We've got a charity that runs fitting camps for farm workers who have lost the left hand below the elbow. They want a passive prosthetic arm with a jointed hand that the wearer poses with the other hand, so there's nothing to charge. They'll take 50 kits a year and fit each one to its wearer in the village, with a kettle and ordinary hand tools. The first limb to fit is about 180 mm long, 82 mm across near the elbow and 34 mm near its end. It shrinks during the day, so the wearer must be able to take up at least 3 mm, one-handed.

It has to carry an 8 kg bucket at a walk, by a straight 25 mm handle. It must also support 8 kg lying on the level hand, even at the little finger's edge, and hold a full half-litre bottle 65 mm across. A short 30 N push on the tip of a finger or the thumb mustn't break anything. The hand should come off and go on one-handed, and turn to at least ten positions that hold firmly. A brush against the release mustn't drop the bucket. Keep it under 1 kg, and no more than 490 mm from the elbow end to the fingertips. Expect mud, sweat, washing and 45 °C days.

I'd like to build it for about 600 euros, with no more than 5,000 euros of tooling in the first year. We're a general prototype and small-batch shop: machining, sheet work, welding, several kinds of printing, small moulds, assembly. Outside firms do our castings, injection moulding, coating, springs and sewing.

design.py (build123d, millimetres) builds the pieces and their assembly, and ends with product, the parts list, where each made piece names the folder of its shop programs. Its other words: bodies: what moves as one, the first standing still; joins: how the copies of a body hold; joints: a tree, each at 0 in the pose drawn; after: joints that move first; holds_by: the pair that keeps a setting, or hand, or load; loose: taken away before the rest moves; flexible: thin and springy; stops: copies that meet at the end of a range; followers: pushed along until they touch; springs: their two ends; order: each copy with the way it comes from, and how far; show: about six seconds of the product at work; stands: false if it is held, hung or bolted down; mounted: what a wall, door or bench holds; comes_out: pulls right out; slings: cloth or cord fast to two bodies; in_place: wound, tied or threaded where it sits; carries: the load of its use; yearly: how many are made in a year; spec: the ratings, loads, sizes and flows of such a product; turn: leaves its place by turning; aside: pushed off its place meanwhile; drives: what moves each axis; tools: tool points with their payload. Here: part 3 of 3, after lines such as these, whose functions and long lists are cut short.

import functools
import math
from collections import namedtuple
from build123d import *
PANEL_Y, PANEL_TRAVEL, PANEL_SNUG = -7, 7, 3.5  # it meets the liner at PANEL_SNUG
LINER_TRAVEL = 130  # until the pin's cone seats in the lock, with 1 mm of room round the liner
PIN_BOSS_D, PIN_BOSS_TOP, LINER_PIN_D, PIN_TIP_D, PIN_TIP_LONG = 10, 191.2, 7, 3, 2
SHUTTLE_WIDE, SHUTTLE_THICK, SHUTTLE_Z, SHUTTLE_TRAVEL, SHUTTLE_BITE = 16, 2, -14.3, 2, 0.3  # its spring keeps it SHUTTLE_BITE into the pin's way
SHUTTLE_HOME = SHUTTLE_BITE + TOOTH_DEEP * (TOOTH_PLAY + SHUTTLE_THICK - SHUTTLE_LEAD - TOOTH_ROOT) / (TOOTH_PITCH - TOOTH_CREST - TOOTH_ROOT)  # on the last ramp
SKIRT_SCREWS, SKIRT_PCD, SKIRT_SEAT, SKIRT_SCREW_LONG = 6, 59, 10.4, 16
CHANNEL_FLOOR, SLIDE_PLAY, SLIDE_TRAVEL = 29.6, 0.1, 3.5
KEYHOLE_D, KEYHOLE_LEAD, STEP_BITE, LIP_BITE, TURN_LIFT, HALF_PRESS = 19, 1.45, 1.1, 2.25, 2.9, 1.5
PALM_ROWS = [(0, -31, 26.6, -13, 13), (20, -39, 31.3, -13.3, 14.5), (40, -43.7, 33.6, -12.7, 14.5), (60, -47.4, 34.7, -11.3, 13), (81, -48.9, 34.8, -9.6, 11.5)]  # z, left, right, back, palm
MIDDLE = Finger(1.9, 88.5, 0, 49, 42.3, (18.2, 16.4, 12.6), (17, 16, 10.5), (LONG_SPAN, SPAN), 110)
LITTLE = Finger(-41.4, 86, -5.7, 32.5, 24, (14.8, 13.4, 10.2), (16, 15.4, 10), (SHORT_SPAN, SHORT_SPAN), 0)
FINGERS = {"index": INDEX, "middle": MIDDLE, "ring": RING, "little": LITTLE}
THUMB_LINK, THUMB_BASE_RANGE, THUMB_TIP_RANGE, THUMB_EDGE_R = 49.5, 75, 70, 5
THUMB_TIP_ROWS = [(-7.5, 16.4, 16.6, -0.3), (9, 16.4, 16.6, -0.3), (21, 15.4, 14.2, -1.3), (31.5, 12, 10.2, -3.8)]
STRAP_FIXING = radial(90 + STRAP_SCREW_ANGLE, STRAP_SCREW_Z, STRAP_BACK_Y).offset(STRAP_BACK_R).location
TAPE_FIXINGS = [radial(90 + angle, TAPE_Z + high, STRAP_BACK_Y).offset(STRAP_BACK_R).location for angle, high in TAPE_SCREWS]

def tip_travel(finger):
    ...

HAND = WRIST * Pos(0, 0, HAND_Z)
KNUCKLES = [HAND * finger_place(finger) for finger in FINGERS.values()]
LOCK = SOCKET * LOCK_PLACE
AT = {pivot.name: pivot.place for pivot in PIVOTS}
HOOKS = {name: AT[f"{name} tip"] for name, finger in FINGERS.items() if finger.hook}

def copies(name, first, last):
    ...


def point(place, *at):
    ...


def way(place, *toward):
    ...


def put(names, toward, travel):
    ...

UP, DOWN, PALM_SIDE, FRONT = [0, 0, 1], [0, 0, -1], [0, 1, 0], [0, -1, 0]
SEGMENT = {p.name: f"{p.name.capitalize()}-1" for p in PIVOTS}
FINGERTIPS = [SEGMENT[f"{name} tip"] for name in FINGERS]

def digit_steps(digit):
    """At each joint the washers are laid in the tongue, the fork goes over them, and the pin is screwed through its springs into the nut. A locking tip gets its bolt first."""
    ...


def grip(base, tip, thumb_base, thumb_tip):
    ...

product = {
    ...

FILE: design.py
    "order": [
        {"put": ["Socket-1"]},
        put(copies("Collar insert", 1, SKIRT_SCREWS), UP, 10),
        put(f"Collar insert-{SKIRT_SCREWS + 1}", way(STRAP_FIXING, 0, 0, 1), 10),
        *[put(f"Insert-{k}", way(place, 0, 0, 1), 10) for k, place in enumerate(TAPE_FIXINGS, 15)],
        put("Hook tape-1", PALM_SIDE, 10),
        *[put(name, way(place, 0, 0, 1), 10) for k, place in enumerate(TAPE_FIXINGS, 1) for name in (f"Strap washer-{k + 1}", f"Tape screw-{k}")],
        put("Panel-1", FRONT, 50),
        {"group": "strap", "steps": [{"put": ["Strap-1"]}, put("Loop tape-1", FRONT, 10)]},
        {"put": ["@strap"], "in_place": "threaded"},
        put("Strap washer-1", way(STRAP_FIXING, 0, 0, 1), 10),
        put("Strap screw-1", way(STRAP_FIXING, 0, 0, 1), 15),
        {"group": "lock", "steps": [{"put": ["Lock body-1"]}, put("Return spring-2", way(LOCK, -1, 0, 0), 20)]},
        put("@lock", UP, 25),
        put("Shuttle-1", way(LOCK, 1, 0, 0), 50),
        put("Shuttle dowel-1", UP, 15),
        {"group": "cap", "steps": [{"put": ["Wrist cap-1"]}, put(copies("Insert", 11, 14), DOWN, 8), put("Wiper ring-1", UP, 10)]},
        {"group": "wrist", "steps": [{"put": ["Wrist body-1"]}, put("Lock slide-1", UP, 20), put("Return spring-1", UP, 10), put("@cap", UP, 10),
                                     put("Wrist key-1", DOWN, 35), put("Key spring-1", DOWN, 35), put("Spring plate-1", DOWN, 25),
                                     put(copies("Cap screw", 1, 4), DOWN, 50)]},
        put("@wrist", UP, 10),
        put(copies("Skirt screw", 1, SKIRT_SCREWS), UP, 50),
        *[{"group": name, "steps": [{"put": [f"Knuckle link-{k}"]}, put(f"Insert-{k}", PALM_SIDE, 8), *digit_steps(name)]} for k, name in enumerate(FINGERS, 1)],
        {"group": "thumb", "steps": [{"put": ["Thumb mount-1"]}, *digit_steps("thumb")]},
        {"group": "hand", "steps": [
            {"put": ["Palm-1"]}, put(copies("Insert", 5, 10), PALM_SIDE, 15),
            put("Stem-1", DOWN, 20), put("Stem screw-1", PALM_SIDE, 20),
            *[put(f"@{name}", way(knuckle, 0, 0, 1), 30) for name, knuckle in zip(FINGERS, KNUCKLES)], put(copies("Hand screw", 1, 4), PALM_SIDE, 15),
            put("Palm cover-1", PALM_SIDE, 15), put(copies("Hand screw", 7, 10), PALM_SIDE, 15),
            put("@thumb", PALM_SIDE, 15), put(copies("Hand screw", 5, 6), PALM_SIDE, 25)]},
        put("@hand", UP, 25) | {"aside": {"Lock slide-1": [-SLIDE_TRAVEL, 0, 0]}},
        {"group": "liner", "steps": [{"put": ["Liner pin-1"]}, {"put": ["Liner-1"], "in_place": "poured"}, put("Liner sock-1", UP, 220)]},
        put("@liner", DOWN, 100),
    ],
    "show": [
        {"move": {"shuttle": SHUTTLE_TRAVEL}, "seconds": 0.1},  # the pin's teeth push it aside
        {"move": {"liner": -LINER_TRAVEL}, "seconds": 0.7},
        {"move": {"shuttle": SHUTTLE_HOME, "panel": PANEL_SNUG, "release": HALF_PRESS}, "seconds": 0.4},
        {"move": {"wrist.slide": TURN_LIFT}, "seconds": 0.2},
        {"move": {"wrist.turn": 120}, "seconds": 0.7},
        {"move": {"wrist.slide": 0}, "seconds": 0.2},
        {"move": {"release": 0}, "seconds": 0.2},
        {"move": grip(30, 74, THUMB_BASE_RANGE, 35) | {"little tip": 48}, "seconds": 0.9},  # round a 65 mm bottle
        {"move": grip(0, 0, 30, 0), "seconds": 0.5},
        {"move": grip(72.5, 20, 30, 0), "seconds": 0.6},  # thumb and index pinch
        {"move": grip(0, 0, 0, 0), "seconds": 0.4},
        {"move": {f"{name} tip": tip_travel(FINGERS[name]) for name in HOOKS} | {"little tip": 48}, "seconds": 0.6},  # the carrying hook clicks in
        {"move": {"release": SLIDE_TRAVEL, "shuttle": SHUTTLE_TRAVEL, "panel": 0}, "seconds": 0.3},
        {"move": {"wrist.slide": 38, "liner": 0}, "seconds": 0.7},
    ],
    "drives": [],  # passive: the wearer's other hand sets every joint
    "tools": [{"on": "Palm-1", "at": point(HAND, 0, 25, PALM_ROWS[3][0]), "payload_kg": 0.5}],
    "carries": [{"on": FINGERTIPS, "newtons": 80, "way": UP}],  # 8 kg hanging in the fingers of the lowered arm
    "stands": False,
    "mounted": ["Socket-1"],  # it is worn on the limb
    "spec": {
        "grams": 910,
        "loads": [{"on": "Palm-1", "newtons": 80, "way": FRONT, "at": point(HAND, 0, PALM_ROWS[3][4], PALM_ROWS[3][0])},  # 8 kg on the level hand
                  {"on": "Palm-1", "newtons": 80, "way": FRONT, "at": point(HAND, LITTLE.x, PALM_ROWS[3][4], PALM_ROWS[3][0])},  # at its edge: 3.3 N m on the key
                  {"on": SEGMENT["middle tip"], "newtons": 30, "way": FRONT, "at": point(AT["middle tip"], 0, 5, MIDDLE.tip - 5)},  # a short push against the stops
                  {"on": SEGMENT["thumb tip"], "newtons": 30, "way": way(AT["thumb tip"], 0, -1, 0), "at": point(AT["thumb tip"], 0, 4, THUMB_TIP_ROWS[-1][0] - 5)},
                  {"on": "Shuttle-1", "newtons": 115, "way": DOWN, "at": point(LOCK, -LINER_PIN_D / 2, 0, SHUTTLE_Z + SHUTTLE_THICK)},  # arm and 8 kg at a walk
                  {"joint": "release", "newtons": 100}, {"joint": "panel", "newtons": 100}],
    },
}
